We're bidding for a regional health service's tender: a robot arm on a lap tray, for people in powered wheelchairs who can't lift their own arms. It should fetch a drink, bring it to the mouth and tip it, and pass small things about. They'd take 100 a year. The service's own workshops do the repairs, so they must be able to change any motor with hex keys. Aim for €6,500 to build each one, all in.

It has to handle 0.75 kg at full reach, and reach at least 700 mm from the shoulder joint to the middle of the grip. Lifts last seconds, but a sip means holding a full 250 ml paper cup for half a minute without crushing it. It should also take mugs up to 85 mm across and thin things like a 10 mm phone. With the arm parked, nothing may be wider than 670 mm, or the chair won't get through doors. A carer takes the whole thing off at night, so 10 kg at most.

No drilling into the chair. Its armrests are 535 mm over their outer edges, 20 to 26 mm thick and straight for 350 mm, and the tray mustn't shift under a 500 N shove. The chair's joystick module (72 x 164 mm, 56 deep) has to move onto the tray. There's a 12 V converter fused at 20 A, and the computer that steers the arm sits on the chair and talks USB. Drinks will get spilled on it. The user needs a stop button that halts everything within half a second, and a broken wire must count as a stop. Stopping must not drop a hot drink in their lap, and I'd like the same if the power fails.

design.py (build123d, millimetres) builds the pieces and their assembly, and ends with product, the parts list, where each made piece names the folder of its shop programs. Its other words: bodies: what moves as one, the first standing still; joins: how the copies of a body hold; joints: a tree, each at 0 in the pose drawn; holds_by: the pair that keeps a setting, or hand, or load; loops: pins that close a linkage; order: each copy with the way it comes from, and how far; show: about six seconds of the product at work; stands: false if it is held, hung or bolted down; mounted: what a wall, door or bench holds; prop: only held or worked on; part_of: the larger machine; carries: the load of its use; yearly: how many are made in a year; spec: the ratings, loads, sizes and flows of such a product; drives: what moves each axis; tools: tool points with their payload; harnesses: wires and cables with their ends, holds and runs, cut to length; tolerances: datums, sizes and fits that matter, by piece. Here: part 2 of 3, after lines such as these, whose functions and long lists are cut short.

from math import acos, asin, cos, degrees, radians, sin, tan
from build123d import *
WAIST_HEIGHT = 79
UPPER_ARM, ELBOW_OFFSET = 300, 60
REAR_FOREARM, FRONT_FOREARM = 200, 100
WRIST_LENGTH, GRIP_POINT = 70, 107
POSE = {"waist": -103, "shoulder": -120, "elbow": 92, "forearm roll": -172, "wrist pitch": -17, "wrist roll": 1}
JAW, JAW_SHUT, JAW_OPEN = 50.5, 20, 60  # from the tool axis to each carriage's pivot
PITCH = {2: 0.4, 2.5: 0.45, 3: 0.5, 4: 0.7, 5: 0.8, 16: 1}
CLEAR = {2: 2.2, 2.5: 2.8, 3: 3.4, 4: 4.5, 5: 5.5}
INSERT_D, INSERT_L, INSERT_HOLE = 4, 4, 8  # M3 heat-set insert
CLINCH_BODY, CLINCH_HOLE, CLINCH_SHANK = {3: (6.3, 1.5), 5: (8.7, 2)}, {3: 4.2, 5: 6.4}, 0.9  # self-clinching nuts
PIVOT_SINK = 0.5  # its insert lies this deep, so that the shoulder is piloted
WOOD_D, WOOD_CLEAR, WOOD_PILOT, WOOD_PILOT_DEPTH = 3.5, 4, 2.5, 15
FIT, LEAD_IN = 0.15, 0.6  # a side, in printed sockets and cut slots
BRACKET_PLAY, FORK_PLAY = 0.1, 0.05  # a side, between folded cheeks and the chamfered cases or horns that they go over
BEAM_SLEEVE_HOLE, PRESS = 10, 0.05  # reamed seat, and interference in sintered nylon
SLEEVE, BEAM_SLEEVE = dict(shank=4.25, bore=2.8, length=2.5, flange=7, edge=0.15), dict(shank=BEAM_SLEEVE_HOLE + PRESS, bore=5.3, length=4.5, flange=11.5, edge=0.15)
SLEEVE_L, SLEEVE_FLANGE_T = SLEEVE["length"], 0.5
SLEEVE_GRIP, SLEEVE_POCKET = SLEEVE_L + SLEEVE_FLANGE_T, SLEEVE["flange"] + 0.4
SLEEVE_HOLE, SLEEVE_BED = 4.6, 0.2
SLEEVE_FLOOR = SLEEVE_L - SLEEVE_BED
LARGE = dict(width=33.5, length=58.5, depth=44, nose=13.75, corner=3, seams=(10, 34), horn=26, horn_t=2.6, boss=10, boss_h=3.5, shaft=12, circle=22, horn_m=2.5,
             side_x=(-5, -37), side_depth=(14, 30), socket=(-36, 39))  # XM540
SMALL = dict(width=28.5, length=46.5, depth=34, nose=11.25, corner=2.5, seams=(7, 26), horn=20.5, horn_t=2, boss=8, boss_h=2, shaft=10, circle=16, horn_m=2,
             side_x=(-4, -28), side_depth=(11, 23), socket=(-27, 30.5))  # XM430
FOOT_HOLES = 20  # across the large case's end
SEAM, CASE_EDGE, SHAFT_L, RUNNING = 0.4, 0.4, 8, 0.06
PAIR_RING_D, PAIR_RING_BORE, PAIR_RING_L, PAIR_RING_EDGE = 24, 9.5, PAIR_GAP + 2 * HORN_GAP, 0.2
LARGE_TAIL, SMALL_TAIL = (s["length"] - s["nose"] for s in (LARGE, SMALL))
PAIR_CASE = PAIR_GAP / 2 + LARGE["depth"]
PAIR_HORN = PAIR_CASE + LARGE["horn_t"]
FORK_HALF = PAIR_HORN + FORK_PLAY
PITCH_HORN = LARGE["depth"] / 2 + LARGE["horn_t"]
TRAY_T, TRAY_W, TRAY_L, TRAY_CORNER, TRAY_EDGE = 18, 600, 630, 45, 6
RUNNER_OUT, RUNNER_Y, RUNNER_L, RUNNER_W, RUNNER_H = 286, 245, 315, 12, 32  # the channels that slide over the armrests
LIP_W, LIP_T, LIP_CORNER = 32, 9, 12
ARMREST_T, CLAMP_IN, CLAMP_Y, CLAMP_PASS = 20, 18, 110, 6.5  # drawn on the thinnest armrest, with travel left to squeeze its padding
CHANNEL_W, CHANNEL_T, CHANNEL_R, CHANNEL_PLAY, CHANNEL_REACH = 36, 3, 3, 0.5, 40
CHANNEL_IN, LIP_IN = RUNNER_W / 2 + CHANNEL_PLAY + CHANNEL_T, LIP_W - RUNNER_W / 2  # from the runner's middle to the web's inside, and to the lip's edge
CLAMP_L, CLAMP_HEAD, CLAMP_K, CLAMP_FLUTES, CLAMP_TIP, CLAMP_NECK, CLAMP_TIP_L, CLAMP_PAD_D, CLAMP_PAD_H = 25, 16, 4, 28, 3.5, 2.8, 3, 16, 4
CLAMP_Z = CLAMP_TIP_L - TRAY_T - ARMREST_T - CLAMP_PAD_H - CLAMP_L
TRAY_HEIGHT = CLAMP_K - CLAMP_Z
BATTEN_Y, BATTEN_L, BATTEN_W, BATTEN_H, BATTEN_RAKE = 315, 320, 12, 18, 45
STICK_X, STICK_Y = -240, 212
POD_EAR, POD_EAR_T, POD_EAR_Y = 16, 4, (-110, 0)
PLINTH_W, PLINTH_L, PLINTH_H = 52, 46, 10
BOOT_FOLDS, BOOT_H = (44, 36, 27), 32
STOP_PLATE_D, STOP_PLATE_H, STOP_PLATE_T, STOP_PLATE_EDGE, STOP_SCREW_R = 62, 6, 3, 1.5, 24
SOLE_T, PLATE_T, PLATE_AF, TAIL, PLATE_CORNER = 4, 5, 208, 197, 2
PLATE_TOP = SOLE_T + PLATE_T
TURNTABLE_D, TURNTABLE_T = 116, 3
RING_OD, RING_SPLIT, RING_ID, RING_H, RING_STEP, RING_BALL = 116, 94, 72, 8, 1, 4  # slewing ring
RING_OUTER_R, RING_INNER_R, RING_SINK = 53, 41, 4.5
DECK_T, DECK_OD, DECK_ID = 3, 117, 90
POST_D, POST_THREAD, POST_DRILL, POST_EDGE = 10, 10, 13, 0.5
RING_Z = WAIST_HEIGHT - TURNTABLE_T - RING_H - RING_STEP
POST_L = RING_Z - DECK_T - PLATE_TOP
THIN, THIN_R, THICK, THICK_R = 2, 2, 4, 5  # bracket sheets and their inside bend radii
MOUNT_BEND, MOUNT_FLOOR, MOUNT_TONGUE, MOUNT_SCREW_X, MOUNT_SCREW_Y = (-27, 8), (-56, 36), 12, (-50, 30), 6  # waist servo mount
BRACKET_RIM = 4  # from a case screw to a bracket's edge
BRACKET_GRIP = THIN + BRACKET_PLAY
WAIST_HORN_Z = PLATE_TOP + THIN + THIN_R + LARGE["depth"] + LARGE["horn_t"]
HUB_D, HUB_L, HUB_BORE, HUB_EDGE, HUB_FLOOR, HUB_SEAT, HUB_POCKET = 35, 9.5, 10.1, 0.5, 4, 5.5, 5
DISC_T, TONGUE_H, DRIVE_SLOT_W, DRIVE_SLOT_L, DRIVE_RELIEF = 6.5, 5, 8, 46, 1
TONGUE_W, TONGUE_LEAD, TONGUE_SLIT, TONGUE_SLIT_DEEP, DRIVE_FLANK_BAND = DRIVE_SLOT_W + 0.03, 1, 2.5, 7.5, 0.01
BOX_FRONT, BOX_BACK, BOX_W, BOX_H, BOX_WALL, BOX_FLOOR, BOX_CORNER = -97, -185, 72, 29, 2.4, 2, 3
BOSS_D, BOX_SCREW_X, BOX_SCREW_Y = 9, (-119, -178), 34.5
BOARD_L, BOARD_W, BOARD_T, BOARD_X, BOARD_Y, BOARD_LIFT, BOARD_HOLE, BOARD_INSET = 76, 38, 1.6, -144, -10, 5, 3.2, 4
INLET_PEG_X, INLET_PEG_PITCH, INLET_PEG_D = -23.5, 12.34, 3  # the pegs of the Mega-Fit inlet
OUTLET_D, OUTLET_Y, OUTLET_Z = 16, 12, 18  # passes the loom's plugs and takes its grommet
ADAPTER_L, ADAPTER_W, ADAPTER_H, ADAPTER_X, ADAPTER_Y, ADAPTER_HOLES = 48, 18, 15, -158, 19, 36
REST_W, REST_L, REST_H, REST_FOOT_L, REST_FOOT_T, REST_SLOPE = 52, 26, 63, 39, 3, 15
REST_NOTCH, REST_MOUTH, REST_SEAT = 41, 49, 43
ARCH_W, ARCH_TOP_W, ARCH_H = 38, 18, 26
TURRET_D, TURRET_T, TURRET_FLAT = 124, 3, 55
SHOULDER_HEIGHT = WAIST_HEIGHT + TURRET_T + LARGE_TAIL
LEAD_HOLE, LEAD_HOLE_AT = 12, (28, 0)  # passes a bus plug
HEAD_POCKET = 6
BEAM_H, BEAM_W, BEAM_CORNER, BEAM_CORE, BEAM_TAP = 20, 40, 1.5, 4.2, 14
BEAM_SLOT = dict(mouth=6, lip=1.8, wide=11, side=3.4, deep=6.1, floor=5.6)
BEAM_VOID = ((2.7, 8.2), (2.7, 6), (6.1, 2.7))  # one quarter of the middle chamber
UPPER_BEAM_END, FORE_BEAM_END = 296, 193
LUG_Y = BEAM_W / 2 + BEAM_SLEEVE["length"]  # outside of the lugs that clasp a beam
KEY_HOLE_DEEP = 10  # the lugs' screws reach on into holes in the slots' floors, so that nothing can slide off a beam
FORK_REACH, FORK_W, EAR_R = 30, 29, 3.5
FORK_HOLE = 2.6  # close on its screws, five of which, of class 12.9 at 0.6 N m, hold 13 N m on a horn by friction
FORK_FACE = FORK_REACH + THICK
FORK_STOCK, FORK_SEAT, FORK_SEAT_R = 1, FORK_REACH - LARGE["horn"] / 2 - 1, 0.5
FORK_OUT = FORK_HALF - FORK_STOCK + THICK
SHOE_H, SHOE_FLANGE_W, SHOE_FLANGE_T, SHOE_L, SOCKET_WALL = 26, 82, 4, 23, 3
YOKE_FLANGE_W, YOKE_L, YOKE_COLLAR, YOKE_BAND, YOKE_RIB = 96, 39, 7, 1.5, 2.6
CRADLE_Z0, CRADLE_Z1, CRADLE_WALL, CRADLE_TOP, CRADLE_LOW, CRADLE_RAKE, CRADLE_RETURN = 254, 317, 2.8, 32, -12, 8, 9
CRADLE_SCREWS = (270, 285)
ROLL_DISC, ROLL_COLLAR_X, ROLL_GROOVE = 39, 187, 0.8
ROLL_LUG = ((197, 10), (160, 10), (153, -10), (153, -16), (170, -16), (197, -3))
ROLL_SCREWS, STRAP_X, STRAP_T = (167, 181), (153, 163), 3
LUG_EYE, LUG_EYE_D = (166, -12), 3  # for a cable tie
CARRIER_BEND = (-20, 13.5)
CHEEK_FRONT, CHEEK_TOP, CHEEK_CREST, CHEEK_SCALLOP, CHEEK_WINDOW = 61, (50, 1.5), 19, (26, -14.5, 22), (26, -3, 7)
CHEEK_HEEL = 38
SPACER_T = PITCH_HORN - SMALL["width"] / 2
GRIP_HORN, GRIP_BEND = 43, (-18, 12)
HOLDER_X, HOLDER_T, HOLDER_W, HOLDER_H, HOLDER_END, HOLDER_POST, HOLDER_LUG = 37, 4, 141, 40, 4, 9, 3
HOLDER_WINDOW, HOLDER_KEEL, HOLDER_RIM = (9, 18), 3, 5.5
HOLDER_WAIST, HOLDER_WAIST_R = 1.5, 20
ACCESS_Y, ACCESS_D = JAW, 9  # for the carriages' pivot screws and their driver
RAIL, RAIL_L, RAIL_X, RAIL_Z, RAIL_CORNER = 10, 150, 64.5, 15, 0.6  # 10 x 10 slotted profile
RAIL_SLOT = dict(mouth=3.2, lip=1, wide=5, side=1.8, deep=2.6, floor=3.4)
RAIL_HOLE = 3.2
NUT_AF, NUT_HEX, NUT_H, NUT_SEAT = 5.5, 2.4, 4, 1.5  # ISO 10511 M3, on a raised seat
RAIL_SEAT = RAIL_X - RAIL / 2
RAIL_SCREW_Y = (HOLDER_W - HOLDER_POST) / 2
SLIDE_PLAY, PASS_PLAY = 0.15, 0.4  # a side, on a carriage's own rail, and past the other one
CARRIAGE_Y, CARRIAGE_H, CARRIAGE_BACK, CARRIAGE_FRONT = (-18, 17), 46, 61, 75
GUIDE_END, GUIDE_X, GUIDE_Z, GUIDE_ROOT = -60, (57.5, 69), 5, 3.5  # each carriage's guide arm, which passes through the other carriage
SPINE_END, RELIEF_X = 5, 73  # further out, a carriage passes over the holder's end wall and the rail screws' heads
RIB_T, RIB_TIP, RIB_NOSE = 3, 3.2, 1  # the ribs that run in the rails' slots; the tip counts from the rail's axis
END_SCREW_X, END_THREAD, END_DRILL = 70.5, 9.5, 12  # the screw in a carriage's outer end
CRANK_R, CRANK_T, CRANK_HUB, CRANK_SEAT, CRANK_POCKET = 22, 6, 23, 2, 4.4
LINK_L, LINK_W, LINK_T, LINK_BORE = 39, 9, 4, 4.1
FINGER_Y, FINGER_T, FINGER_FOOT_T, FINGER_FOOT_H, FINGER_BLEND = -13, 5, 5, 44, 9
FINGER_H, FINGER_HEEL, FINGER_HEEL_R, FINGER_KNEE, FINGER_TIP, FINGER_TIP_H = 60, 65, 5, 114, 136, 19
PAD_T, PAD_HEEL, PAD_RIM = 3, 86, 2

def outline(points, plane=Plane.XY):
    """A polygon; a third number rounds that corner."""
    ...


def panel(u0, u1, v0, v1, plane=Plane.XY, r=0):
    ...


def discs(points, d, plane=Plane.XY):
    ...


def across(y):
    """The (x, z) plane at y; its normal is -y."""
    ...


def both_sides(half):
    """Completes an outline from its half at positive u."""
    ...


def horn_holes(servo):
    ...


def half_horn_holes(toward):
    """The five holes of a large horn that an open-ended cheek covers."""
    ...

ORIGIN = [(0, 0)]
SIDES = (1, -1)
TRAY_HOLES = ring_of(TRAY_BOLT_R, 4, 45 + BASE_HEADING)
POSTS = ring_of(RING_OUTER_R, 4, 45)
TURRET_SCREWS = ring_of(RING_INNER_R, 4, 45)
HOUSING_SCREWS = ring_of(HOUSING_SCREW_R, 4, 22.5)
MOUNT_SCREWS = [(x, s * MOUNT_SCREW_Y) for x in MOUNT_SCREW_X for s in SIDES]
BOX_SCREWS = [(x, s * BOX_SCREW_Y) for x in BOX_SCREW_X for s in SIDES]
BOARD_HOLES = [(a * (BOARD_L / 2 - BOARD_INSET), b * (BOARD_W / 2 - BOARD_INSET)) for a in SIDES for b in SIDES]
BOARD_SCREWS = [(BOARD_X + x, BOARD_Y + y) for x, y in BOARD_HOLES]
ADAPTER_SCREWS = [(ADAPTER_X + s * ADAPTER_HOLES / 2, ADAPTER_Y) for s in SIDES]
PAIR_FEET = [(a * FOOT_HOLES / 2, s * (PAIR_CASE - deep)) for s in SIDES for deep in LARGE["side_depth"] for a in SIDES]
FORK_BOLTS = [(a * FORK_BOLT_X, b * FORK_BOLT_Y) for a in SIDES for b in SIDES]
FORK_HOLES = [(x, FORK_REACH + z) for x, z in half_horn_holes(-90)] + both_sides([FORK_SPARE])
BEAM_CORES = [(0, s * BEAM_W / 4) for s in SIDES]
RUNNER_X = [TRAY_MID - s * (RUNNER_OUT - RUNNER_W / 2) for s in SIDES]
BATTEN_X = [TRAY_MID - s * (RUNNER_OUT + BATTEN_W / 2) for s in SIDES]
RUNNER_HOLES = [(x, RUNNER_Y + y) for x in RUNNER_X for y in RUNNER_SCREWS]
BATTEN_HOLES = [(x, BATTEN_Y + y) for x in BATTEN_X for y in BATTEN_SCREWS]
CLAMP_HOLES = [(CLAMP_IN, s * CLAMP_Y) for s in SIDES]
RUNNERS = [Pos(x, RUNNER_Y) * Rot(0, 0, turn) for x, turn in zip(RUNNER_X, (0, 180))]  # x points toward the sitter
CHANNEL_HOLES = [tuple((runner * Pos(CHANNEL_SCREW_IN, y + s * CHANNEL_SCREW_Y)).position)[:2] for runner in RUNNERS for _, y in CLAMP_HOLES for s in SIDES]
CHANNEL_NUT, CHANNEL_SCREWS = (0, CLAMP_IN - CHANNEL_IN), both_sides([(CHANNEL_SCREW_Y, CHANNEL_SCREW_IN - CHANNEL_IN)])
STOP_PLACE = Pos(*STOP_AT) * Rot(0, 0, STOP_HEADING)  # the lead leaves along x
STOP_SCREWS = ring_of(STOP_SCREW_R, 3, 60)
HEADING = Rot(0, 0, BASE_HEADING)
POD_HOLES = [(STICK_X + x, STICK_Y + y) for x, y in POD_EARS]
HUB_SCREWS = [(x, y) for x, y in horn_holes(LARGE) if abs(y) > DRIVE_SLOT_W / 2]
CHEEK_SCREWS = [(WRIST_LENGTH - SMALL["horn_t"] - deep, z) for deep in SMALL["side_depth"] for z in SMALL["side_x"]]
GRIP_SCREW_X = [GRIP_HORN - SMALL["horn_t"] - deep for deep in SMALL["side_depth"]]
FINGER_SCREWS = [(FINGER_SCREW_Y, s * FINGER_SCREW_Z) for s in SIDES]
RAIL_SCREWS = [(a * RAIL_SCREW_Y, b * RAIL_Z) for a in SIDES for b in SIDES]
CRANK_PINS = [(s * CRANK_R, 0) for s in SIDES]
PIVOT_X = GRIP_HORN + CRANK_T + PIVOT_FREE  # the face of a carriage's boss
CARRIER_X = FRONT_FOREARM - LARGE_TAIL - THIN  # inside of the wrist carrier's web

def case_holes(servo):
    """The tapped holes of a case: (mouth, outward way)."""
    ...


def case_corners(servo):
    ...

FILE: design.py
def make_arm_rest():
    """The upper beam lies in its notch when the arm is parked."""
    drop, face, back = REST_L * tan(radians(REST_SLOPE)), Plane.YZ.offset(BOX_FRONT), BOX_FRONT - REST_L
    with BuildPart() as rest:
        extrude(outline([(back, 0), (BOX_FRONT, 0), (BOX_FRONT, REST_H), (back, REST_H - drop)], Plane.XZ), REST_W / 2, both=True)
        notch = outline(both_sides([(REST_NOTCH / 2, REST_SEAT, 1), (REST_MOUTH / 2, REST_H + 1)]), face)
        extrude(notch, 2 * REST_L, dir=(-REST_L, 0, -drop), mode=Mode.SUBTRACT)
        extrude(panel(BOX_FRONT - REST_FOOT_L, BOX_FRONT, -BOX_SCREW_Y - BOSS_D / 2, BOX_SCREW_Y + BOSS_D / 2), REST_FOOT_T)
        extrude(outline(both_sides([(ARCH_W / 2, 0), (ARCH_TOP_W / 2, ARCH_H, 4)]), face), -REST_FOOT_L, mode=Mode.SUBTRACT)
        extrude(discs(BOX_SCREWS[:2], CLEAR[3]), REST_FOOT_T, mode=Mode.SUBTRACT)
    return rest.part


def make_hub_board():
    with BuildPart() as board:
        extrude(panel(-BOARD_L / 2, BOARD_L / 2, -BOARD_W / 2, BOARD_W / 2), BOARD_T)
        with Locations(*BOARD_HOLES):
            Hole(BOARD_HOLE / 2)
        with Locations(*[(INLET_PEG_X, s * INLET_PEG_PITCH / 2) for s in SIDES]):
            Hole(INLET_PEG_D / 2)
    return board.part


def make_post():
    with BuildPart() as post:
        extrude(discs(ORIGIN, POST_D), POST_L)
        chamfer(post.edges().filter_by(GeomType.CIRCLE), POST_EDGE)
        with Locations((0, 0, 0), (0, 0, POST_L)):
            Cylinder(2, 2 * POST_THREAD, mode=Mode.SUBTRACT)
            Cylinder((4 - PITCH[4]) / 2, 2 * POST_DRILL, mode=Mode.SUBTRACT)
    return post.part


def deck_plan():
    with BuildSketch() as plan:
        Circle(DECK_OD / 2)
        Circle(DECK_ID / 2, mode=Mode.SUBTRACT)
        add(discs(POSTS, CLEAR[4]), mode=Mode.SUBTRACT)
    return plan.sketch


def make_deck():
    with BuildPart() as deck:
        extrude(deck_plan(), DECK_T)
    return deck.part


def turned_ring(d, bore, length, edge):
    with BuildPart() as ring:
        extrude(discs(ORIGIN, d), length)
        Hole(bore / 2)
        chamfer(ring.edges().filter_by(GeomType.CIRCLE), edge)
    return ring.part


def make_waist_hub():
    with BuildPart() as hub:
        add(turned_ring(HUB_D, HUB_BORE, HUB_L, HUB_EDGE))  # pilots on the horn's boss
        extrude(panel(-HUB_D, HUB_D, -DRIVE_SLOT_W / 2, DRIVE_SLOT_W / 2, Plane.XY.offset(HUB_FLOOR)), HUB_L, mode=Mode.SUBTRACT)
        with Locations(*[(x, y, HUB_L) for x, y in HUB_SCREWS]):
            CounterBoreHole(CLEAR[2.5] / 2, HUB_POCKET / 2, HUB_L - HUB_SEAT)
    return hub.part


def make_coupling_disc():
    half, tip = TONGUE_W / 2, DISC_T / 2 + TONGUE_H
    with BuildPart() as disc:
        extrude(discs(ORIGIN, HUB_D), DISC_T / 2, both=True)
        for s, plane in zip(SIDES, (Plane.XZ, Plane.YZ)):
            extrude(outline(both_sides([(half, 0), (half, s * (tip - TONGUE_LEAD)), (half - TONGUE_LEAD, s * tip)]), plane), HUB_D, both=True)
            extrude(panel(-TONGUE_SLIT / 2, TONGUE_SLIT / 2, s * (tip - TONGUE_SLIT_DEEP), s * tip, plane), HUB_D, both=True, mode=Mode.SUBTRACT)
        extrude(discs(ORIGIN, HUB_D), tip, both=True, mode=Mode.INTERSECT)
    return disc.part


def drive_slot(grow=0):
    with BuildSketch() as slot:
        SlotOverall(DRIVE_SLOT_L + 2 * grow, DRIVE_SLOT_W + 2 * grow, rotation=90)
    return slot.sketch


def turntable_plan():
    with BuildSketch() as plan:
        Circle(TURNTABLE_D / 2)
        for points, d in ((TURRET_SCREWS, CLEAR[4]), (PAIR_FEET, HEAD_POCKET), ([LEAD_HOLE_AT], LEAD_HOLE)):
            add(discs(points, d), mode=Mode.SUBTRACT)
    return plan.sketch


def make_turntable():
    with BuildPart() as table:
        extrude(turntable_plan(), TURNTABLE_T)
        extrude(drive_slot(), TURNTABLE_T, mode=Mode.SUBTRACT)
    return table.part


def turret_plan():
    with BuildSketch() as plan:
        Circle(TURRET_D / 2)
        add(panel(-TURRET_D, -TURRET_FLAT, -TURRET_D, TURRET_D), mode=Mode.SUBTRACT)  # clears the folded upper beam
        fillet(plan.vertices().group_by(Axis.X)[0], 10)
        add(drive_slot(DRIVE_RELIEF), mode=Mode.SUBTRACT)
        for points, d in ((TURRET_SCREWS, CLEAR[4]), (PAIR_FEET, CLEAR[2.5]), ([LEAD_HOLE_AT], LEAD_HOLE)):
            add(discs(points, d), mode=Mode.SUBTRACT)
    return plan.sketch


def make_turret_plate():
    with BuildPart() as plate:
        extrude(turret_plan(), TURRET_T)
    return plate.part


def make_pair_ring():
    return turned_ring(PAIR_RING_D, PAIR_RING_BORE, PAIR_RING_L, PAIR_RING_EDGE)


# ================================================================ folded brackets
def folded(web, cheek, half, bend, t, r, second=None):
    """A U of sheet. The web's inside is z = 0; the cheeks, drawn in (x, z), stand at y = +-half (second: the one at -y, if it differs); the bends run over x = bend."""
    with BuildPart() as bracket:
        with BuildSketch(Plane.YZ.offset(bend[0])):
            add(panel(-half - t, half + t, -t, 4 * (r + t), r=r + t))
            add(panel(-half, half, 0, 4 * (r + t), r=r), mode=Mode.SUBTRACT)
            add(panel(-2 * half, 2 * half, -2 * t, r), mode=Mode.INTERSECT)
            add(panel(r - half, half - r, -2 * t, r), mode=Mode.SUBTRACT)
        extrude(amount=bend[1] - bend[0])
        extrude(web, -t)
        extrude(across(half + t) * cheek, t)
        extrude(across(-half) * (second or cheek), t)
    return bracket.part


def channel_sheet():
    """The long leg lies on the armrest and is screwed to the tray; the short one carries the clamp screw's nut."""
    w, half = CHANNEL_W / 2, RUNNER_H / 2
    upper, lower = (outline(both_sides([(w, CHANNEL_R), (w, end - CHANNEL_IN, CHANNEL_R)])) for end in (CHANNEL_REACH, LIP_IN))
    return dict(web=panel(-w, w, CHANNEL_R - half, half - CHANNEL_R), cheek=upper, second=lower, half=half, bend=(-w, w), t=CHANNEL_T, r=CHANNEL_R)


def make_clamp_channel():
    with BuildPart() as channel:
        add(folded(**channel_sheet()))
        extrude(discs([CHANNEL_NUT], CLINCH_HOLE[5], across(-RUNNER_H / 2)), CHANNEL_T, mode=Mode.SUBTRACT)
        with Locations(*[Plane((x, RUNNER_H / 2, z), z_dir=(0, -1, 0)) for x, z in CHANNEL_SCREWS]):
            CounterSinkHole(WOOD_CLEAR / 2, WOOD_D, CHANNEL_T, 90)
    return channel.part


def fork_sheet():
    """Its open cheeks slide over the bosses of two horns."""
    w, half = FORK_W / 2, FORK_HALF - FORK_STOCK
    flat = half - THICK_R
    with BuildSketch() as web:
        add(panel(-w, w, -flat, flat))
        add(discs(BEAM_CORES, CLEAR[5]), mode=Mode.SUBTRACT)
        add(discs(FORK_BOLTS, CLINCH_HOLE[3]), mode=Mode.SUBTRACT)
    with BuildSketch() as cheek:
        add(outline(both_sides([(w, THICK_R), (w, FORK_REACH + EAR_R, EAR_R)])))
        with Locations((0, FORK_REACH + EAR_R)):
            SlotCenterToCenter(2 * EAR_R, LARGE["boss"] + 2 * FIT, rotation=90, mode=Mode.SUBTRACT)
        fillet(cheek.vertices().group_by(Axis.Y)[-1].sort_by(Axis.X)[1:3], 1.5)
    return dict(web=web.sketch, cheek=cheek.sketch, half=half, bend=(-w, w), t=THICK, r=THICK_R)


def flag_cheek(bend, holes, clear_z):
    """A cheek that rises from its bend and reaches toward -x to the case screws, past the bus socket."""
    low, top = min(x for x, z in holes) - BRACKET_RIM, max(z for x, z in holes) + BRACKET_RIM
    nose = max(x for x, z in holes) + BRACKET_RIM
    with BuildSketch() as cheek:
        add(outline([(bend[0], THIN_R), (bend[1], THIN_R), (bend[1], clear_z, 4), (nose, top, 3), (low, top, 3), (low, clear_z, 3), (bend[0], clear_z, 2)]))
        add(discs(holes, CLEAR[2.5]), mode=Mode.SUBTRACT)
    return cheek.sketch


def waist_mount_sheet():
    half = LARGE["width"] / 2 + BRACKET_PLAY
    holes = [(x, THIN_R + LARGE["depth"] - deep) for x in LARGE["side_x"] for deep in LARGE["side_depth"]]
    with BuildSketch() as web:
        add(panel(*MOUNT_BEND, THIN_R - half, half - THIN_R))
        add(panel(*MOUNT_FLOOR, -MOUNT_TONGUE, MOUNT_TONGUE, r=4))
        add(discs(MOUNT_SCREWS, CLINCH_HOLE[3]), mode=Mode.SUBTRACT)
    return dict(web=web.sketch, cheek=flag_cheek(MOUNT_BEND, holes, holes[1][1] - BRACKET_RIM), half=half, bend=MOUNT_BEND, t=THIN, r=THIN_R)


def carrier_sheet():
    """Its cheeks clasp the forearm-roll servo; its web carries the wrist-pitch servo."""
    half = LARGE["width"] / 2 + BRACKET_PLAY
    holes = [(x, CARRIER_X - LARGE["horn_t"] - deep) for x in LARGE["side_x"] for deep in LARGE["side_depth"]]
    with BuildSketch() as web:
        add(panel(*CARRIER_BEND, THIN_R - half, half - THIN_R))
        add(discs([(LARGE["depth"] / 2 - deep, s * FOOT_HOLES / 2) for deep in LARGE["side_depth"] for s in SIDES], CLEAR[2.5]), mode=Mode.SUBTRACT)
    return dict(web=web.sketch, cheek=flag_cheek(CARRIER_BEND, holes, holes[1][1] - BRACKET_RIM), half=half, bend=CARRIER_BEND, t=THIN, r=THIN_R)


def gripper_bracket_sheet():
    half = SMALL["width"] / 2 + BRACKET_PLAY
    holes = [(x, along - THIN) for x in SMALL["side_x"] for along in GRIP_SCREW_X]
    with BuildSketch() as web:
        add(panel(*GRIP_BEND, THIN_R - half, half - THIN_R))
        Circle(SMALL["boss"] / 2 + FIT, mode=Mode.SUBTRACT)
    return dict(web=web.sketch, cheek=flag_cheek(GRIP_BEND, holes, holes[1][1] - BRACKET_RIM), half=half, bend=GRIP_BEND, t=THIN, r=THIN_R)


def make_fork():
    tip = FORK_REACH + EAR_R
    seats = both_sides([(FORK_HALF, FORK_SEAT, FORK_SEAT_R), (FORK_HALF, tip - LEAD_IN), (FORK_HALF + LEAD_IN + 1, tip + 1)])
    with BuildPart() as fork:
        add(folded(**fork_sheet()))
        extrude(outline(seats, Plane.YZ), FORK_W, both=True, mode=Mode.SUBTRACT)
        extrude(discs(FORK_HOLES, FORK_HOLE, Plane.XZ), FORK_OUT, both=True, mode=Mode.SUBTRACT)  # drilled in line after folding
    return fork.part


def make_waist_mount():
    return folded(**waist_mount_sheet())


def make_wrist_carrier():
    return folded(**carrier_sheet())


def make_gripper_bracket():
    with BuildPart() as bracket:
        add(folded(**gripper_bracket_sheet()))
        with Locations(*horn_holes(SMALL)):
            Hole(CLEAR[2] / 2)
    return bracket.part


# ================================================================ links
def slot_cut(slot):
    """A T-slot in a face at v = 0, with the metal below."""
    mouth, wide = slot["mouth"] / 2, slot["wide"] / 2
    return outline(both_sides([(slot["floor"] / 2, -slot["deep"]), (wide, -slot["side"]), (wide, -slot["lip"]), (mouth, -slot["lip"]), (mouth, 1)]))


def beam_section():
    faces = [Location((s * BEAM_H / 2, y), -90 * s) for s in SIDES for _, y in BEAM_CORES] + [Location((0, s * BEAM_W / 2), 90 - 90 * s) for s in SIDES]
    with BuildSketch() as section:
        RectangleRounded(BEAM_H, BEAM_W, BEAM_CORNER)
        for face in faces:
            add(face * slot_cut(BEAM_SLOT), mode=Mode.SUBTRACT)
        add(outline(both_sides([*[(x, -y) for y, x in reversed(BEAM_VOID)], *[(x, y) for y, x in BEAM_VOID]])), mode=Mode.SUBTRACT)
        add(discs(BEAM_CORES, BEAM_CORE), mode=Mode.SUBTRACT)
    return section.sketch


def beam(length, screws):
    with BuildPart() as bar:
        extrude(beam_section(), length)
        extrude(discs(BEAM_CORES, 5), BEAM_TAP, mode=Mode.SUBTRACT)  # M5, for the fork
        for s in SIDES:
            extrude(discs([(0, z - FORK_FACE) for z in screws], BEAM_SLEEVE["bore"], across(s * BEAM_W / 2)), s * KEY_HOLE_DEEP, mode=Mode.SUBTRACT)
    return bar.part


def make_upper_beam():
    return beam(UPPER_BEAM_END - FORK_FACE, CRADLE_SCREWS)


def make_forearm_beam():
    return beam(FORE_BEAM_END - FORK_FACE, ROLL_SCREWS)


def beam_socket(length, flange_w, rib_l, band=0):
    """A flanged socket that locates a beam on a fork's web; the beam's two end screws carry the moment."""
    x, y = SHOE_H / 2, BEAM_W / 2 + SOCKET_WALL
    with BuildPart() as socket:
        extrude(panel(-x, x, -y, y), length)
        extrude(panel(-x, x, -flange_w / 2, flange_w / 2), SHOE_FLANGE_T)
        for at_x in (-x, x - YOKE_RIB):
            extrude(outline(both_sides([(flange_w / 2, SHOE_FLANGE_T), (y, rib_l)]), Plane.YZ.offset(at_x)), YOKE_RIB)
        if band:  # a raised collar round the mouth
            extrude(panel(-x - band, x + band, -y - band, y + band, Plane.XY.offset(rib_l), SOCKET_WALL), length - rib_l)
        chamfer(socket.edges().group_by(Axis.Z)[-1], 1)
        extrude(panel(-BEAM_H / 2 - FIT, BEAM_H / 2 + FIT, -BEAM_W / 2 - FIT, BEAM_W / 2 + FIT, r=1), length, mode=Mode.SUBTRACT)
        chamfer(socket.faces().sort_by(Axis.Z)[-1].inner_wires()[0].edges(), LEAD_IN)
        extrude(discs(FORK_BOLTS, CLEAR[3]), SHOE_FLANGE_T, mode=Mode.SUBTRACT)
    return socket.part


def make_shoulder_shoe():
    return beam_socket(SHOE_L, SHOE_FLANGE_W, SHOE_L / 2)


def make_elbow_yoke():
    return beam_socket(YOKE_L, YOKE_FLANGE_W, YOKE_L - YOKE_COLLAR, YOKE_BAND)


def flanged_sleeve(shank, bore, length, flange, edge):
    """The flange's underside is z = 0."""
    with BuildPart() as sleeve:
        extrude(discs(ORIGIN, shank), -length)
        chamfer(sleeve.edges().group_by(Axis.Z)[0], edge)
        extrude(discs(ORIGIN, flange), SLEEVE_FLANGE_T)
        Hole(bore / 2)
    return sleeve.part


def make_sleeve():
    return flanged_sleeve(**SLEEVE)


def make_beam_sleeve():
    return flanged_sleeve(**BEAM_SLEEVE)


def make_elbow_cradle():
    """Stands the elbow pair on the end of the upper beam."""
    under, seat, inner = BEAM_H / 2, ELBOW_OFFSET - LARGE_TAIL, PAIR_CASE + 2 * FIT
    outer, near = inner + CRADLE_WALL, UPPER_ARM - LARGE["width"] / 2 - 2 * FIT
    front, lug = near - CRADLE_WALL, LUG_Y - BEAM_W / 2 - FIT
    feet = [(y, UPPER_ARM + z) for z, y in PAIR_FEET]
    with BuildPart() as cradle:
        extrude(outline(both_sides([(LUG_Y, CRADLE_Z0), (outer - 2, front), (outer, front + 2), (outer, CRADLE_Z1)]), Plane.YZ.offset(under)), seat - under)
        for s in SIDES:
            wall = [(outer - CRADLE_RETURN, front), (outer - 2, front), (outer, front + 2), (outer, CRADLE_Z1), (inner, CRADLE_Z1), (inner, near), (outer - CRADLE_RETURN, near)]
            extrude(outline([(s * y, z) for y, z in wall], Plane.YZ.offset(seat)), CRADLE_TOP - seat)
            gusset = [(under, s * LUG_Y), (under, s * outer), (CRADLE_LOW + 3, s * LUG_Y)]
            extrude(outline(gusset, Plane.XY.offset(CRADLE_Z1)), -CRADLE_WALL)
        for y in (LUG_Y, lug - LUG_Y):
            extrude(outline([(under, CRADLE_Z0), (CRADLE_LOW, CRADLE_Z0 + CRADLE_RAKE, 2), (CRADLE_LOW, CRADLE_Z1, 2), (under, CRADLE_Z1)], across(y)), lug)
        extrude(panel(-under / 2, under, -LUG_Y, LUG_Y, Plane.XY.offset(UPPER_BEAM_END)), CRADLE_WALL)  # the beam's stop
        extrude(discs([(0, z) for z in CRADLE_SCREWS], BEAM_SLEEVE_HOLE, Plane.XZ), LUG_Y, both=True, mode=Mode.SUBTRACT)
        extrude(discs(feet, SLEEVE_HOLE, Plane.YZ.offset(under)), seat - under, mode=Mode.SUBTRACT)
        extrude(discs(feet, SLEEVE_POCKET, Plane.YZ.offset(under)), seat - under - SLEEVE_FLOOR, mode=Mode.SUBTRACT)
    return cradle.part


def make_roll_mount():
    """Caps the forearm beam and takes the horn of the roll servo, whose case turns with the wrist."""
    lug, low, face = LUG_Y - BEAM_W / 2 - FIT, min(z for x, z in ROLL_LUG), Plane.YZ.offset(REAR_FOREARM)
    with BuildPart() as mount:
        extrude(discs(ORIGIN, ROLL_DISC, face), FORE_BEAM_END - REAR_FOREARM)
        chamfer(mount.edges().filter_by(GeomType.CIRCLE), 1)
        with BuildSketch(Plane.YZ.offset((REAR_FOREARM + FORE_BEAM_END) / 2)):  # groove round the rim
            Circle(ROLL_DISC / 2 + 1)
            Circle(ROLL_DISC / 2 - ROLL_GROOVE, mode=Mode.SUBTRACT)
        extrude(amount=ROLL_GROOVE / 2, both=True, mode=Mode.SUBTRACT)
        extrude(panel(-LUG_Y, LUG_Y, -SHOE_H / 2, SHOE_H / 2, Plane.YZ.offset(ROLL_COLLAR_X), SOCKET_WALL), ROLL_LUG[0][0] - ROLL_COLLAR_X)
        for y in (LUG_Y, lug - LUG_Y):
            extrude(outline(ROLL_LUG, across(y)), lug)
        extrude(panel(*STRAP_X, low, low + STRAP_T, Plane.XZ), LUG_Y, both=True)  # ties the lugs together and anchors the bus lead
        extrude(panel(-BEAM_W / 2 - FIT, BEAM_W / 2 + FIT, -BEAM_H / 2 - FIT, BEAM_H / 2 + FIT, Plane.YZ.offset(ROLL_COLLAR_X)), FORE_BEAM_END - ROLL_COLLAR_X, mode=Mode.SUBTRACT)
        extrude(discs([(x, 0) for x in ROLL_SCREWS], BEAM_SLEEVE_HOLE, Plane.XZ), LUG_Y, both=True, mode=Mode.SUBTRACT)
        extrude(discs([LUG_EYE], LUG_EYE_D, Plane.XZ), LUG_Y, both=True, mode=Mode.SUBTRACT)
        extrude(discs(ORIGIN, LARGE["boss"] + 2 * FIT, face), FORE_BEAM_END - REAR_FOREARM, mode=Mode.SUBTRACT)
        chamfer(mount.faces().sort_by(Axis.X)[-1].inner_wires()[0].edges(), LEAD_IN)
        extrude(discs(horn_holes(LARGE), SLEEVE_HOLE, face), -SLEEVE_FLOOR, mode=Mode.SUBTRACT)
        extrude(discs(horn_holes(LARGE), SLEEVE_POCKET, face.offset(-SLEEVE_FLOOR)), ROLL_COLLAR_X + SLEEVE_FLOOR - REAR_FOREARM, mode=Mode.SUBTRACT)
    return mount.part


def cheek_plan():
    w, low = FORK_W / 2, SMALL["side_x"][1] - BRACKET_RIM
    with BuildSketch() as plan:
        add(outline([(-EAR_R, -w, EAR_R), CHEEK_SCALLOP, (CHEEK_HEEL, low, 4), (CHEEK_FRONT, low, 3), (CHEEK_FRONT, CHEEK_TOP[1], 3), (*CHEEK_TOP, 10), (CHEEK_CREST, w, 40), (-EAR_R, w, EAR_R)]))
        with Locations((-EAR_R, 0)):
            SlotCenterToCenter(2 * EAR_R, LARGE["boss"] + 4 * FIT, mode=Mode.SUBTRACT)
        fillet(plan.vertices().group_by(Axis.X)[0].sort_by(Axis.Y)[1:3], 1.5)
        add(discs(half_horn_holes(0) + CHEEK_SCREWS, CLEAR[2.5]), mode=Mode.SUBTRACT)
        with Locations(CHEEK_WINDOW[:2]):
            RectangleRounded(CHEEK_WINDOW[2], CHEEK_WINDOW[2], 2, mode=Mode.SUBTRACT)
    return plan.sketch


def make_wrist_cheek():
    with BuildPart() as cheek:
        extrude(cheek_plan(), THIN)
    return cheek.part


def make_wrist_spacer():
    (x1, z1), (x0, z0) = CHEEK_SCREWS[0], CHEEK_SCREWS[-1]
    rim = BRACKET_RIM - 0.5
    with BuildPart() as spacer:
        extrude(panel(x0 - rim, x1 + rim, z0 - rim, z1 + rim, r=3), SPACER_T)
        extrude(panel(x0, x1, z0 + BRACKET_RIM, z1 - BRACKET_RIM, r=2), SPACER_T, mode=Mode.SUBTRACT)
        with Locations(*CHEEK_SCREWS):
            Hole(CLEAR[2.5] / 2)
    return spacer.part

# ================================================================ gripper
def make_rail_holder():
    w, h, back = HOLDER_W / 2, HOLDER_H / 2, Plane.YZ.offset(HOLDER_X)
    case, bracket, keel = SMALL["width"] / 2 + 2 * FIT, SMALL["width"] / 2 + BRACKET_GRIP, -SMALL_TAIL - HOLDER_KEEL
    lug, lug_x, key = bracket + HOLDER_LUG, GRIP_SCREW_X[0] - HOLDER_RIM, RAIL_Z - (RAIL + FIT) / 2
    screws = [(GRIP_SCREW_X[0], z) for z in SMALL["side_x"]]
    with BuildPart() as holder:
        extrude(outline(both_sides([(lug, keel), (w, -h), (w, h)]), back), HOLDER_T)
        for s in SIDES:
            extrude(panel(s * bracket, s * lug, keel, SMALL["nose"], back), lug_x - HOLDER_X)  # lugs over the bracket's cheeks
            extrude(outline([(HOLDER_X, s * lug), (lug_x, s * lug), (HOLDER_X, s * (w - HOLDER_POST * 2))], Plane.XY.offset(-RAIL_Z)), -HOLDER_LUG)  # rib
            extrude(panel(s * (w - HOLDER_END), s * w, -h, h, back), RAIL_SEAT - HOLDER_X)  # end wall
            extrude(outline(both_sides([(key, RAIL_SEAT), (key, RAIL_X - 2), (key - 1, RAIL_X)]), Plane.ZX.offset(s * (w - HOLDER_END / 2))), HOLDER_END / 2, both=True)  # spaces the rails
        with BuildSketch(back):  # posts under the rails
            with Locations(*RAIL_SCREWS):
                Rectangle(HOLDER_POST, RAIL)
        extrude(amount=RAIL_SEAT - HOLDER_X)
        window = panel(HOLDER_X + HOLDER_T, HOLDER_X + HOLDER_T + HOLDER_WINDOW[0], -HOLDER_WINDOW[1] / 2, HOLDER_WINDOW[1] / 2, Plane.XZ)
        extrude(window, w, both=True, mode=Mode.SUBTRACT)
        with BuildSketch(Plane.XZ):  # the posts are waisted
            add(discs([((HOLDER_X + HOLDER_T + RAIL_SEAT) / 2, s * (h + HOLDER_WAIST_R - HOLDER_WAIST)) for s in SIDES], 2 * HOLDER_WAIST_R))
            add(panel(HOLDER_X, RAIL_SEAT, -h, h), mode=Mode.INTERSECT)
        extrude(amount=w, both=True, mode=Mode.SUBTRACT)
        with Locations(*[(HOLDER_X + HOLDER_T - SEAM / 2, s * w) for s in SIDES]):  # seam along the back plate
            Box(SEAM, 2 * SEAM, HOLDER_H, mode=Mode.SUBTRACT)
        extrude(panel(-case, case, -SMALL_TAIL - 2 * FIT, SMALL["nose"] + 2 * FIT, back, SMALL["corner"]), HOLDER_T, mode=Mode.SUBTRACT)
        extrude(discs(screws, SLEEVE_HOLE, Plane.XZ), lug, both=True, mode=Mode.SUBTRACT)
        for s in SIDES:
            extrude(discs(screws, SLEEVE_POCKET, across(s * lug)), s * (HOLDER_LUG - SLEEVE_FLOOR), mode=Mode.SUBTRACT)
        extrude(discs(RAIL_SCREWS, HOLDER_POST - 1, back), -NUT_SEAT)
        extrude(discs(RAIL_SCREWS, CLEAR[3], back), RAIL_SEAT - HOLDER_X, both=True, mode=Mode.SUBTRACT)
        extrude(discs(both_sides([(ACCESS_Y, 0)]), ACCESS_D, back), HOLDER_T, mode=Mode.SUBTRACT)
    return holder.part


def rail_section():
    with BuildSketch() as section:
        RectangleRounded(RAIL, RAIL, RAIL_CORNER)
        for k in range(4):
            add(Rot(0, 0, 90 * k) * Pos(0, RAIL / 2) * slot_cut(RAIL_SLOT), mode=Mode.SUBTRACT)
    return section.sketch


def make_rail():
    with BuildPart() as rail:
        extrude(rail_section(), RAIL_L / 2, both=True)
        extrude(discs([(0, s * RAIL_SCREW_Y) for s in SIDES], RAIL_HOLE, Plane.YZ), RAIL, both=True, mode=Mode.SUBTRACT)
    return rail.part


def carriage_levels():
    """Seen from the back, in (y, z): the x at which each step begins, and its outlines, which run through to the front."""
    (y0, y1), top, low = CARRIAGE_Y, CARRIAGE_H / 2, PASS_PLAY - GUIDE_Z
    wall, tip = RAIL_Z - RAIL / 2 - SLIDE_PLAY, RAIL_Z - RIB_TIP
    arm = lambda high: [(GUIDE_END + RIB_NOSE, high), (GUIDE_END, high - RIB_NOSE), (GUIDE_END, GUIDE_Z, RIB_NOSE), (y0, GUIDE_Z, GUIDE_ROOT)]
    spine = lambda end, high: outline([*arm(high), (y0, low), (end, low), (end, high)])
    jaws = [panel(y0, y1, RAIL_Z + RAIL / 2 + SLIDE_PLAY, top), panel(y0, y1, -top, -RAIL_Z - RAIL / 2 - PASS_PLAY)]
    rib = [(y0, top), (y0, RAIL_Z + RIB_TIP + RIB_NOSE), (y0 + RIB_NOSE, RAIL_Z + RIB_TIP), (y1, RAIL_Z + RIB_TIP), (y1, top)]
    return [(PIVOT_X, [discs(ORIGIN, BOSS_D)]),
            (GUIDE_X[0], [spine(SPINE_END, wall)]),
            (CARRIAGE_BACK, jaws),
            (RAIL_X - RIB_T / 2, [spine(SPINE_END, tip), outline(rib), outline([(y, -z) for y, z in reversed(rib)])]),
            (RAIL_X + RIB_T / 2, [spine(y1, tip)]),
            (RAIL_X + RAIL / 2 + PASS_PLAY, [outline([*arm(tip), (y0, -top), (y1, -top), (y1, top), (y0, top), (y0, tip, GUIDE_ROOT)])])]


def make_carriage():
    """One piece of bearing plastic. Its three ribs run in the rails' slots and span 77, more than the 56 from link to grip point. The link's pivot is at y = 0."""
    (y0, y1), under, way = CARRIAGE_Y, (RAIL_X + RIB_T / 2, RAIL_X + RAIL / 2 + PASS_PLAY), RAIL / 2 + SLIDE_PLAY
    with BuildPart() as carriage:
        for x, plans in carriage_levels():
            for plan in plans:
                extrude(Plane.YZ.offset(x) * plan, CARRIAGE_FRONT - x)
        for z in ((RAIL_Z - way, RAIL_Z + way), (-RAIL_Z - RAIL / 2 - PASS_PLAY, -RAIL_Z)):  # the rails' room in front of the ribs
            extrude(panel(*under, *z, across(y1)), y1 - GUIDE_END, mode=Mode.SUBTRACT)
        extrude(panel(GUIDE_X[1], CARRIAGE_FRONT, -CARRIAGE_H, CARRIAGE_H, across(y0)), y0 - GUIDE_END, mode=Mode.SUBTRACT)  # the guide arm's front
        with BuildSketch(Plane.YZ.offset(under[1])):  # reliefs for the rail screws' heads
            with Locations(*[(y1, s * RAIL_Z) for s in SIDES]):
                SlotCenterToCenter(2 * (y1 - SPINE_END), 2 * RIB_TIP)
        extrude(amount=RELIEF_X - under[1], mode=Mode.SUBTRACT)
        with BuildSketch(Plane.YZ.offset(under[1])):  # notches through which the rail screws go in, before the finger covers them
            with Locations(*[(y1, s * RAIL_Z) for s in SIDES]):
                SlotCenterToCenter(2 * (y1 + JAW - RAIL_SCREW_Y), 2 * RIB_TIP)
        extrude(amount=CARRIAGE_FRONT - under[1], mode=Mode.SUBTRACT)
        extrude(discs(ORIGIN, INSERT_D, Plane.YZ.offset(PIVOT_X)), INSERT_HOLE, mode=Mode.SUBTRACT)
        extrude(discs(FINGER_SCREWS, INSERT_D, Plane.YZ.offset(CARRIAGE_FRONT)), -INSERT_L - 2, mode=Mode.SUBTRACT)
        for d, deep in ((4, END_THREAD), (4 - PITCH[4], END_DRILL)):
            extrude(discs([(END_SCREW_X, 0)], d, across(y1)), deep, mode=Mode.SUBTRACT)
    return carriage.part


def crank_plan():
    lean = asin((CRANK_HUB - BOSS_D) / 2 / CRANK_R)
    flank = [(x + d / 2 * sin(lean), d / 2 * cos(lean)) for x, d in ((CRANK_R, BOSS_D), (0, CRANK_HUB))]
    with BuildSketch() as plan:
        Circle(CRANK_HUB / 2)
        add(discs(CRANK_PINS, BOSS_D))
        add(outline(both_sides([*[(x, -y) for x, y in reversed(flank)], *flank])))
    return plan.sketch


def make_crank():
    with BuildPart() as crank:
        extrude(crank_plan(), CRANK_T)
        with Locations(Plane.XY.rotated((180, 0, 0))):
            CounterSinkHole(SMALL["boss"] / 2 + FIT, SMALL["boss"] / 2 + FIT + LEAD_IN, None, 90)
        with Locations(*[(x, y, CRANK_T) for x, y in CRANK_PINS]):  # M3, with a pilot for the pivot screw's shoulder
            CounterBoreHole(1.5, LINK_BORE / 2, PIVOT_SINK)
        with Locations(*[(x, y, CRANK_T) for x, y in horn_holes(SMALL)]):
            CounterBoreHole(CLEAR[2] / 2, CRANK_POCKET / 2, CRANK_T - CRANK_SEAT)
    return crank.part


def link_plan():
    with BuildSketch() as plan:
        with Locations((LINK_L / 2, 0)):
            SlotCenterToCenter(LINK_L, LINK_W)
    return plan.sketch


def make_link():
    with BuildPart() as link:
        extrude(link_plan(), LINK_T)
        with Locations((0, 0), (LINK_L, 0)):
            Hole(LINK_BORE / 2)
    return link.part


def blade(heel, rim=0):
    half = [(heel, FINGER_H / 2 - rim, FINGER_HEEL_R - rim), (FINGER_KNEE - rim / 2, FINGER_H / 2 - rim, 2), (FINGER_TIP - rim, FINGER_TIP_H / 2 - rim / 2, 2)]
    return [*half, *[(x, -z, r) for x, z, r in reversed(half)]]


def make_finger():
    back, foot, toe = FINGER_Y + FINGER_T, CARRIAGE_FRONT + FINGER_FOOT_T, CARRIAGE_Y[1]
    with BuildPart() as finger:
        with BuildSketch(across(back)):
            add(outline(blade(FINGER_HEEL)))
            add(panel(0, CARRIAGE_FRONT, -CARRIAGE_H / 2 - 2 * FIT, CARRIAGE_H / 2 + 2 * FIT), mode=Mode.SUBTRACT)  # straddles the carriage
        extrude(amount=FINGER_T)
        root = [(CARRIAGE_FRONT, FINGER_Y), (FINGER_KNEE, FINGER_Y), (FINGER_KNEE, back), (foot, back, FINGER_BLEND), (foot, toe, 1.5), (CARRIAGE_FRONT, toe)]
        extrude(outline(root), FINGER_FOOT_H / 2, both=True)
        extrude(discs(FINGER_SCREWS, CLEAR[3], Plane.YZ.offset(CARRIAGE_FRONT)), FINGER_FOOT_T, mode=Mode.SUBTRACT)
        extrude(discs(FINGER_SCREWS, HEAD_POCKET + 1, Plane.YZ.offset(foot)), FINGER_BLEND, mode=Mode.SUBTRACT)
    return finger.part


def pad_plan():
    return outline(blade(PAD_HEEL, PAD_RIM))


def make_pad():
    with BuildPart() as pad:
        extrude(pad_plan(), PAD_T)
    return pad.part


# ================================================================ frames of the links, in the pose
X, Y, Z = Vector(1, 0, 0), Vector(0, 1, 0), Vector(0, 0, 1)


def seat(origin, z, x=None):
    return Plane(origin, x_dir=x, z_dir=z).location


def at(frame, *point):
    return [round(v, 4) for v in (frame * Pos(*point or (0, 0, 0))).position]


def way(frame, direction):
    return [round(v, 7) for v in (frame * Pos(direction)).position - frame.position]


def crank_angle(jaw):
    return degrees(acos((jaw**2 + CRANK_R**2 - LINK_L**2) / (2 * jaw * CRANK_R)))


def link_angle(jaw):
    """Of a link, against the crank."""
    return -crank_angle(jaw) - degrees(asin(CRANK_R * sin(radians(crank_angle(jaw))) / LINK_L))


TRAY = Pos(0, 0, TRAY_HEIGHT)
BASE = TRAY * HEADING
STOP = TRAY * STOP_PLACE * Pos(0, 0, STOP_PLATE_H)
TABLE = BASE * Rot(0, 0, POSE["waist"])
TURRET = TABLE * Pos(0, 0, SHOULDER_HEIGHT)
UPPER = TURRET * Rot(0, POSE["shoulder"], 0)
FORE = UPPER * Pos(ELBOW_OFFSET, 0, UPPER_ARM) * Rot(0, POSE["elbow"], 0)
FRONT = FORE * Pos(REAR_FOREARM, 0, 0) * Rot(POSE["forearm roll"] + 180, 0, 0)  # z is up when the wrist's servos hang down
WRIST = FRONT * Pos(FRONT_FOREARM, 0, 0) * Rot(0, -POSE["wrist pitch"], 0)
HAND = WRIST * Pos(WRIST_LENGTH, 0, 0) * Rot(POSE["wrist roll"], 0, 0)
CRANK = HAND * seat((GRIP_HORN, 0, 0), X, Y) * Rot(0, 0, crank_angle(JAW))
PINS = [CRANK * Rot(0, 0, turn) * Pos(CRANK_R, 0, CRANK_T) for turn in (0, 180)]
JAWS = [HAND * Rot(turn, 0, 0) * Pos(0, JAW, 0) for turn in (0, 180)]

WAIST_SERVO = BASE * Pos(0, 0, WAIST_HORN_Z)
SHOULDER_SERVOS = [TURRET * seat((0, s * PAIR_HORN, 0), Y * s, Z) for s in SIDES]
ELBOW_SERVOS = [UPPER * seat((ELBOW_OFFSET, s * PAIR_HORN, UPPER_ARM), Y * s, X) for s in SIDES]
ROLL_SERVO = FRONT * seat((0, 0, 0), -X, Y)
PITCH_SERVO = FRONT * seat((FRONT_FOREARM, PITCH_HORN, 0), Y, X)
WRIST_SERVO = WRIST * seat((WRIST_LENGTH, 0, 0), X, Z)
GRIP_SERVO = HAND * seat((GRIP_HORN, 0, 0), X, Z)

# ================================================================ copies, in the order in which they are put together
PLACES, PLACE_OF, BODIES, JOINS = {}, {}, {"base": []}, []


def fit(piece, body, *places):
    """Adds copies of a piece to a body and gives their names."""
    names = []
    for place in places:
        PLACES.setdefault(piece, []).append(place)
        names.append(f"{piece}-{len(PLACES[piece])}")
        PLACE_OF[names[-1]] = place
    BODIES.setdefault(body, []).extend(names)
    return names


def put(names, frame=None, direction=Z, travel=60):
    return [{"put": names, "from": way(frame, direction), "travel": travel} if frame is not None else {"put": names}]


def drive_in(piece, body, places, travel=30, press_into=None):
    """Fasteners go in along their own axes: one step for each direction."""
    steps = {}
    for name in fit(piece, body, *places):
        axis = way(PLACE_OF[name], Z)
        steps.setdefault(tuple(round(v, 3) for v in axis), {"put": [], "from": axis, "travel": travel})["put"].append(name)
        if press_into:
            JOINS.append([name, press_into, "press"])  # knurled inserts are melted in, tee nuts driven in, and grommets held by their lips
    return list(steps.values())


def group(name, steps, frame, direction, travel=80):
    return [{"group": name, "steps": steps}, *put(["@" + name], frame, direction, travel)]


def servo(size, place, body, horn_place, horn_body):
    case = LARGE if size == "Large" else SMALL
    return fit(f"{size} servo", body, place) + fit(f"{size} horn", horn_body, horn_place) + fit(f"{size} case screw", body, *upright(place, case_corners(case), -case["horn_t"]))


def upright(frame, points, z, direction=Z):
    return [frame * seat((x, y, z), direction) for x, y in points]


def on_case(place, holes, grip):
    return [place * seat(Vector(mouth) + Vector(out) * grip, out) for mouth, out in holes]


def inserts(host, body, places):
    return drive_in("Insert", body, places, 8, host)


def sleeves(host, body, places, travel=30):
    steps = drive_in("Sleeve", body, places, travel)
    JOINS.extend([name, host, "glue"] for step in steps for name in step["put"])
    return steps


def servo_pair(name, places, body, frame, horn_body, horn_x):
    """Two large servos back to back on their ring, on the y axis of the frame that their horns turn with."""
    first, second = (servo("Large", place, body, frame * seat((0, s * PAIR_HORN, 0), Y * s, horn_x), horn_body) for s, place in zip(SIDES, places))
    return {"group": name, "steps": [*put(first), *put(fit("Pair ring", body, frame * seat((0, -PAIR_RING_L / 2, 0), Y)), frame, -Y, 10), *put(second, frame, -Y, 10)]}


def link_root(frame, body, socket, bar):
    """Fork, socket and beam of a link that runs along the frame's z."""
    fork = fit("Fork", body, frame * seat((0, 0, FORK_REACH), -Z, X))
    return [*put(fork),
            *drive_in("Clinch nut", body, upright(frame, FORK_BOLTS, FORK_REACH, -Z), 10, fork[0]),
            *put(fit(socket, body, frame * Pos(0, 0, FORK_FACE)), frame),
            *drive_in("Screw M3x10", body, upright(frame, FORK_BOLTS, FORK_FACE + SHOE_FLANGE_T)),
            *put(fit(bar, body, frame * Pos(0, 0, FORK_FACE)), frame),
            *drive_in("Beam end screw", body, upright(frame, BEAM_CORES, FORK_REACH, -Z))]


def beside_beam(frame, spots, y):
    return [frame * seat((0, s * y, z), Y * s, Z) for z in spots for s in SIDES]


def slot_nuts(frame, body, spots):
    return [step for z in spots for step in put(fit("Slot nut", body, *beside_beam(frame, [z], BEAM_W / 2 - BEAM_SLOT["lip"])), frame, Z, 40)]


def fork_screws(frame, body):
    return drive_in("Fork screw", body, [frame * seat((x, s * FORK_OUT, z), Y * s) for s in SIDES for x, z in half_horn_holes(90)])


def clamp_channel(n, frame):
    JOINS.append([f"Clamp pad-{n}", f"Clamp screw-{n}", "snap"])
    return group(f"channel {n}", [
        *put(fit("Clamp channel", "base", frame * seat((CHANNEL_IN - CLAMP_IN, 0, -TRAY_T - RUNNER_H / 2), X, Y))),
        *drive_in("Clamp nut", "base", upright(frame, ORIGIN, -TRAY_T - RUNNER_H), 10, f"Clamp channel-{n}")], TRAY, -Z)


CLAMPS = [TRAY * runner * Pos(x, y) for runner in RUNNERS for x, y in CLAMP_HOLES]
LARGE_SIDES, LARGE_FOOT, SMALL_SIDES = case_holes(LARGE)[:8], case_holes(LARGE)[8:], case_holes(SMALL)
HOLDER_SIDES = SMALL_SIDES[:2] + SMALL_SIDES[4:6]
FORE_BEAM = FORE * Rot(0, 90, 0)
BOARD_Z, LID_Z = PLATE_TOP + BOX_FLOOR + BOARD_LIFT, PLATE_TOP + BOX_H

tray_steps = [
    *put(fit("Lap tray", "base", TRAY)),
    *drive_in("Tee nut", "base", upright(TRAY, TRAY_HOLES, -TRAY_T, -Z), press_into="Lap tray-1"),
    *[step for n, frame in enumerate(CLAMPS, 1) for step in clamp_channel(n, frame)],
    *drive_in("Channel screw", "base", upright(TRAY, CHANNEL_HOLES, -TRAY_T, -Z), 60),
    *put(fit("Runner", "base", *[TRAY * Pos(x, RUNNER_Y, -TRAY_T - RUNNER_H) for x in RUNNER_X]), TRAY, -Z),
    *put(fit("Runner lip", "base", *[TRAY * runner * Pos(0, 0, -TRAY_T - RUNNER_H - LIP_T) for runner in RUNNERS]), TRAY, -Z),
    *drive_in("Runner screw", "base", upright(TRAY, RUNNER_HOLES, -TRAY_T - RUNNER_H - LIP_T, -Z), 60),
    *drive_in("Clamp screw", "base", [frame * seat((0, 0, CLAMP_Z), -Z) for frame in CLAMPS]),
    *drive_in("Clamp pad", "base", [frame * Pos(0, 0, -TRAY_T - ARMREST_T - CLAMP_PAD_H) for frame in CLAMPS], 10),
    *put(fit("Batten", "base", *[TRAY * Pos(x, BATTEN_Y, -TRAY_T - BATTEN_H) for x in BATTEN_X]), TRAY, -Z),
    *drive_in("Batten screw", "base", upright(TRAY, BATTEN_HOLES, -TRAY_T - BATTEN_H, -Z), 60),
    *put(fit("Joystick case", "base", TRAY * Pos(STICK_X, STICK_Y, 0)) + fit("Joystick boot", "base", TRAY * Pos(STICK_X, STICK_Y, PLINTH_H))
         + fit("Joystick knob", "base", TRAY * Pos(STICK_X, STICK_Y, PLINTH_H + BOOT_H)), TRAY, -Z, 120),
    *drive_in("Joystick screw", "base", upright(TRAY, POD_HOLES, -TRAY_T - POD_EAR_T, -Z)),
    *group("stop button", [
        *put(fit("Stop plate", "base", STOP)),
        *put(fit("Stop button body", "base", STOP) + fit("Stop button head", "stop button", STOP) + fit("Stop button contacts", "base", STOP), TRAY),
        *put(fit("Stop button nut", "base", STOP), TRAY, -Z)], TRAY, Z),
    *drive_in("Stop plate screw", "base", upright(STOP, STOP_SCREWS, 0))]

base_steps = [
    *put(fit("Base plate", "base", BASE * Pos(0, 0, SOLE_T))),
    *group("waist drive", [
        *put(fit("Waist mount", "base", BASE * Pos(0, 0, PLATE_TOP + THIN))),
        *drive_in("Clinch nut", "base", upright(BASE, MOUNT_SCREWS, PLATE_TOP + THIN), 10, "Waist mount-1"),
        *put(servo("Large", WAIST_SERVO, "base", TABLE * Pos(0, 0, WAIST_HORN_Z), "turret"), BASE),
        *drive_in("Screw M2.5x5", "base", on_case(WAIST_SERVO, LARGE_SIDES, BRACKET_GRIP))], BASE, Z),
    *drive_in("Screw M3x10", "base", upright(BASE, MOUNT_SCREWS, SOLE_T, -Z)),
    *put(fit("Post", "base", *upright(BASE, POSTS, PLATE_TOP)), BASE),
    *drive_in("Button screw M4x12", "base", upright(BASE, POSTS, SOLE_T, -Z)),
    *group("box", [
        *put(fit("Electronics box", "base", BASE * Pos(0, 0, PLATE_TOP))),
        *inserts("Electronics box-1", "base", upright(BASE, BOX_SCREWS, PLATE_TOP, -Z) + upright(BASE, BOX_SCREWS, LID_Z) + upright(BASE, BOARD_SCREWS, BOARD_Z)),
        *drive_in("Box grommet", "base", [BASE * seat((BOX_FRONT, OUTLET_Y, PLATE_TOP + OUTLET_Z), X)], 10, "Electronics box-1"),
        *put(fit("Hub board", "base", BASE * Pos(BOARD_X, BOARD_Y, BOARD_Z)), BASE),
        *drive_in("Screw M3x5", "base", upright(BASE, BOARD_SCREWS, BOARD_Z + BOARD_T))], BASE, Z),
    *drive_in("Screw M3x8", "base", upright(BASE, BOX_SCREWS, SOLE_T, -Z)),
    *put(fit("Bus adapter", "base", BASE * Pos(ADAPTER_X, ADAPTER_Y, PLATE_TOP + BOX_FLOOR)), BASE),
    *drive_in("Screw M2.5x10", "base", upright(BASE, ADAPTER_SCREWS, SOLE_T, -Z)),
    *put(fit("Bearing deck", "base", BASE * Pos(0, 0, RING_Z - DECK_T)), BASE),
    *put(fit("Slewing outer ring", "base", BASE * Pos(0, 0, RING_Z)) + fit("Slewing inner ring", "turret", TABLE * Pos(0, 0, RING_Z)), BASE),
    *drive_in("Screw M4x14", "base", upright(BASE, POSTS, RING_Z + RING_H - RING_SINK)),
    *put(fit("Waist hub", "turret", TABLE * Pos(0, 0, WAIST_HORN_Z)), BASE),
    *drive_in("Screw M2.5x8", "turret", upright(TABLE, HUB_SCREWS, WAIST_HORN_Z + HUB_SEAT)),
    *put(fit("Coupling disc", "turret", TABLE * Pos(0, 0, WAIST_HORN_Z + HUB_L + DISC_T / 2)), BASE),
    *put(fit("Turntable", "turret", TABLE * Pos(0, 0, WAIST_HEIGHT - TURNTABLE_T)), BASE),
    *group("housing", [
        *put(fit("Base housing", "base", BASE * Pos(0, 0, PLATE_TOP))),
        *inserts("Base housing-1", "base", upright(BASE, HOUSING_SCREWS, PLATE_TOP, -Z))], BASE, Z),
    *drive_in("Screw M3x8", "base", upright(BASE, HOUSING_SCREWS, SOLE_T, -Z)),
    *group("turret", [
        *put(fit("Turret plate", "turret", TABLE * Pos(0, 0, WAIST_HEIGHT))),
        servo_pair("shoulder pair", SHOULDER_SERVOS, "turret", UPPER, "upper arm", Z),
        *put(["@shoulder pair"], BASE),
        *drive_in("Screw M2.5x6", "turret", [foot for place in SHOULDER_SERVOS for foot in on_case(place, LARGE_FOOT, TURRET_T)])], BASE, Z),
    *drive_in("Button screw M4x12", "turret", upright(TABLE, TURRET_SCREWS, WAIST_HEIGHT + TURRET_T)),
    *drive_in("Waist grommet", "turret", upright(TABLE, [LEAD_HOLE_AT], WAIST_HEIGHT + TURRET_T), 10, "Turret plate-1")]
JOINS += [["Coupling disc-1", slotted, "press"] for slotted in ("Waist hub-1", "Turntable-1")]  # a light press, made by hand, in which the tongues still slide

upper_arm_steps = [
    *link_root(UPPER, "upper arm", "Shoulder shoe", "Upper beam"),
    *slot_nuts(UPPER, "upper arm", CRADLE_SCREWS),
    *group("elbow drive", [
        *put(fit("Elbow cradle", "upper arm", UPPER)),
        *sleeves("Elbow cradle-1", "upper arm", [foot for place in ELBOW_SERVOS for foot in on_case(place, LARGE_FOOT, SLEEVE_L)]),
        *drive_in("Beam sleeve", "upper arm", beside_beam(UPPER, CRADLE_SCREWS, LUG_Y), 10, "Elbow cradle-1"),
        servo_pair("elbow pair", ELBOW_SERVOS, "upper arm", FORE, "rear forearm", X),
        *put(["@elbow pair"], UPPER, X),
        *drive_in("Button screw M2.5x6", "upper arm", [foot for place in ELBOW_SERVOS for foot in on_case(place, LARGE_FOOT, SLEEVE_GRIP)])], UPPER, X),
    *drive_in("Cradle screw", "upper arm", beside_beam(UPPER, CRADLE_SCREWS, LUG_Y + SLEEVE_FLANGE_T))]

forearm_steps = [*link_root(FORE_BEAM, "rear forearm", "Elbow yoke", "Forearm beam"), *slot_nuts(FORE_BEAM, "rear forearm", ROLL_SCREWS)]

IDLER = seat((0, -PITCH_HORN, 0), -Y, X)
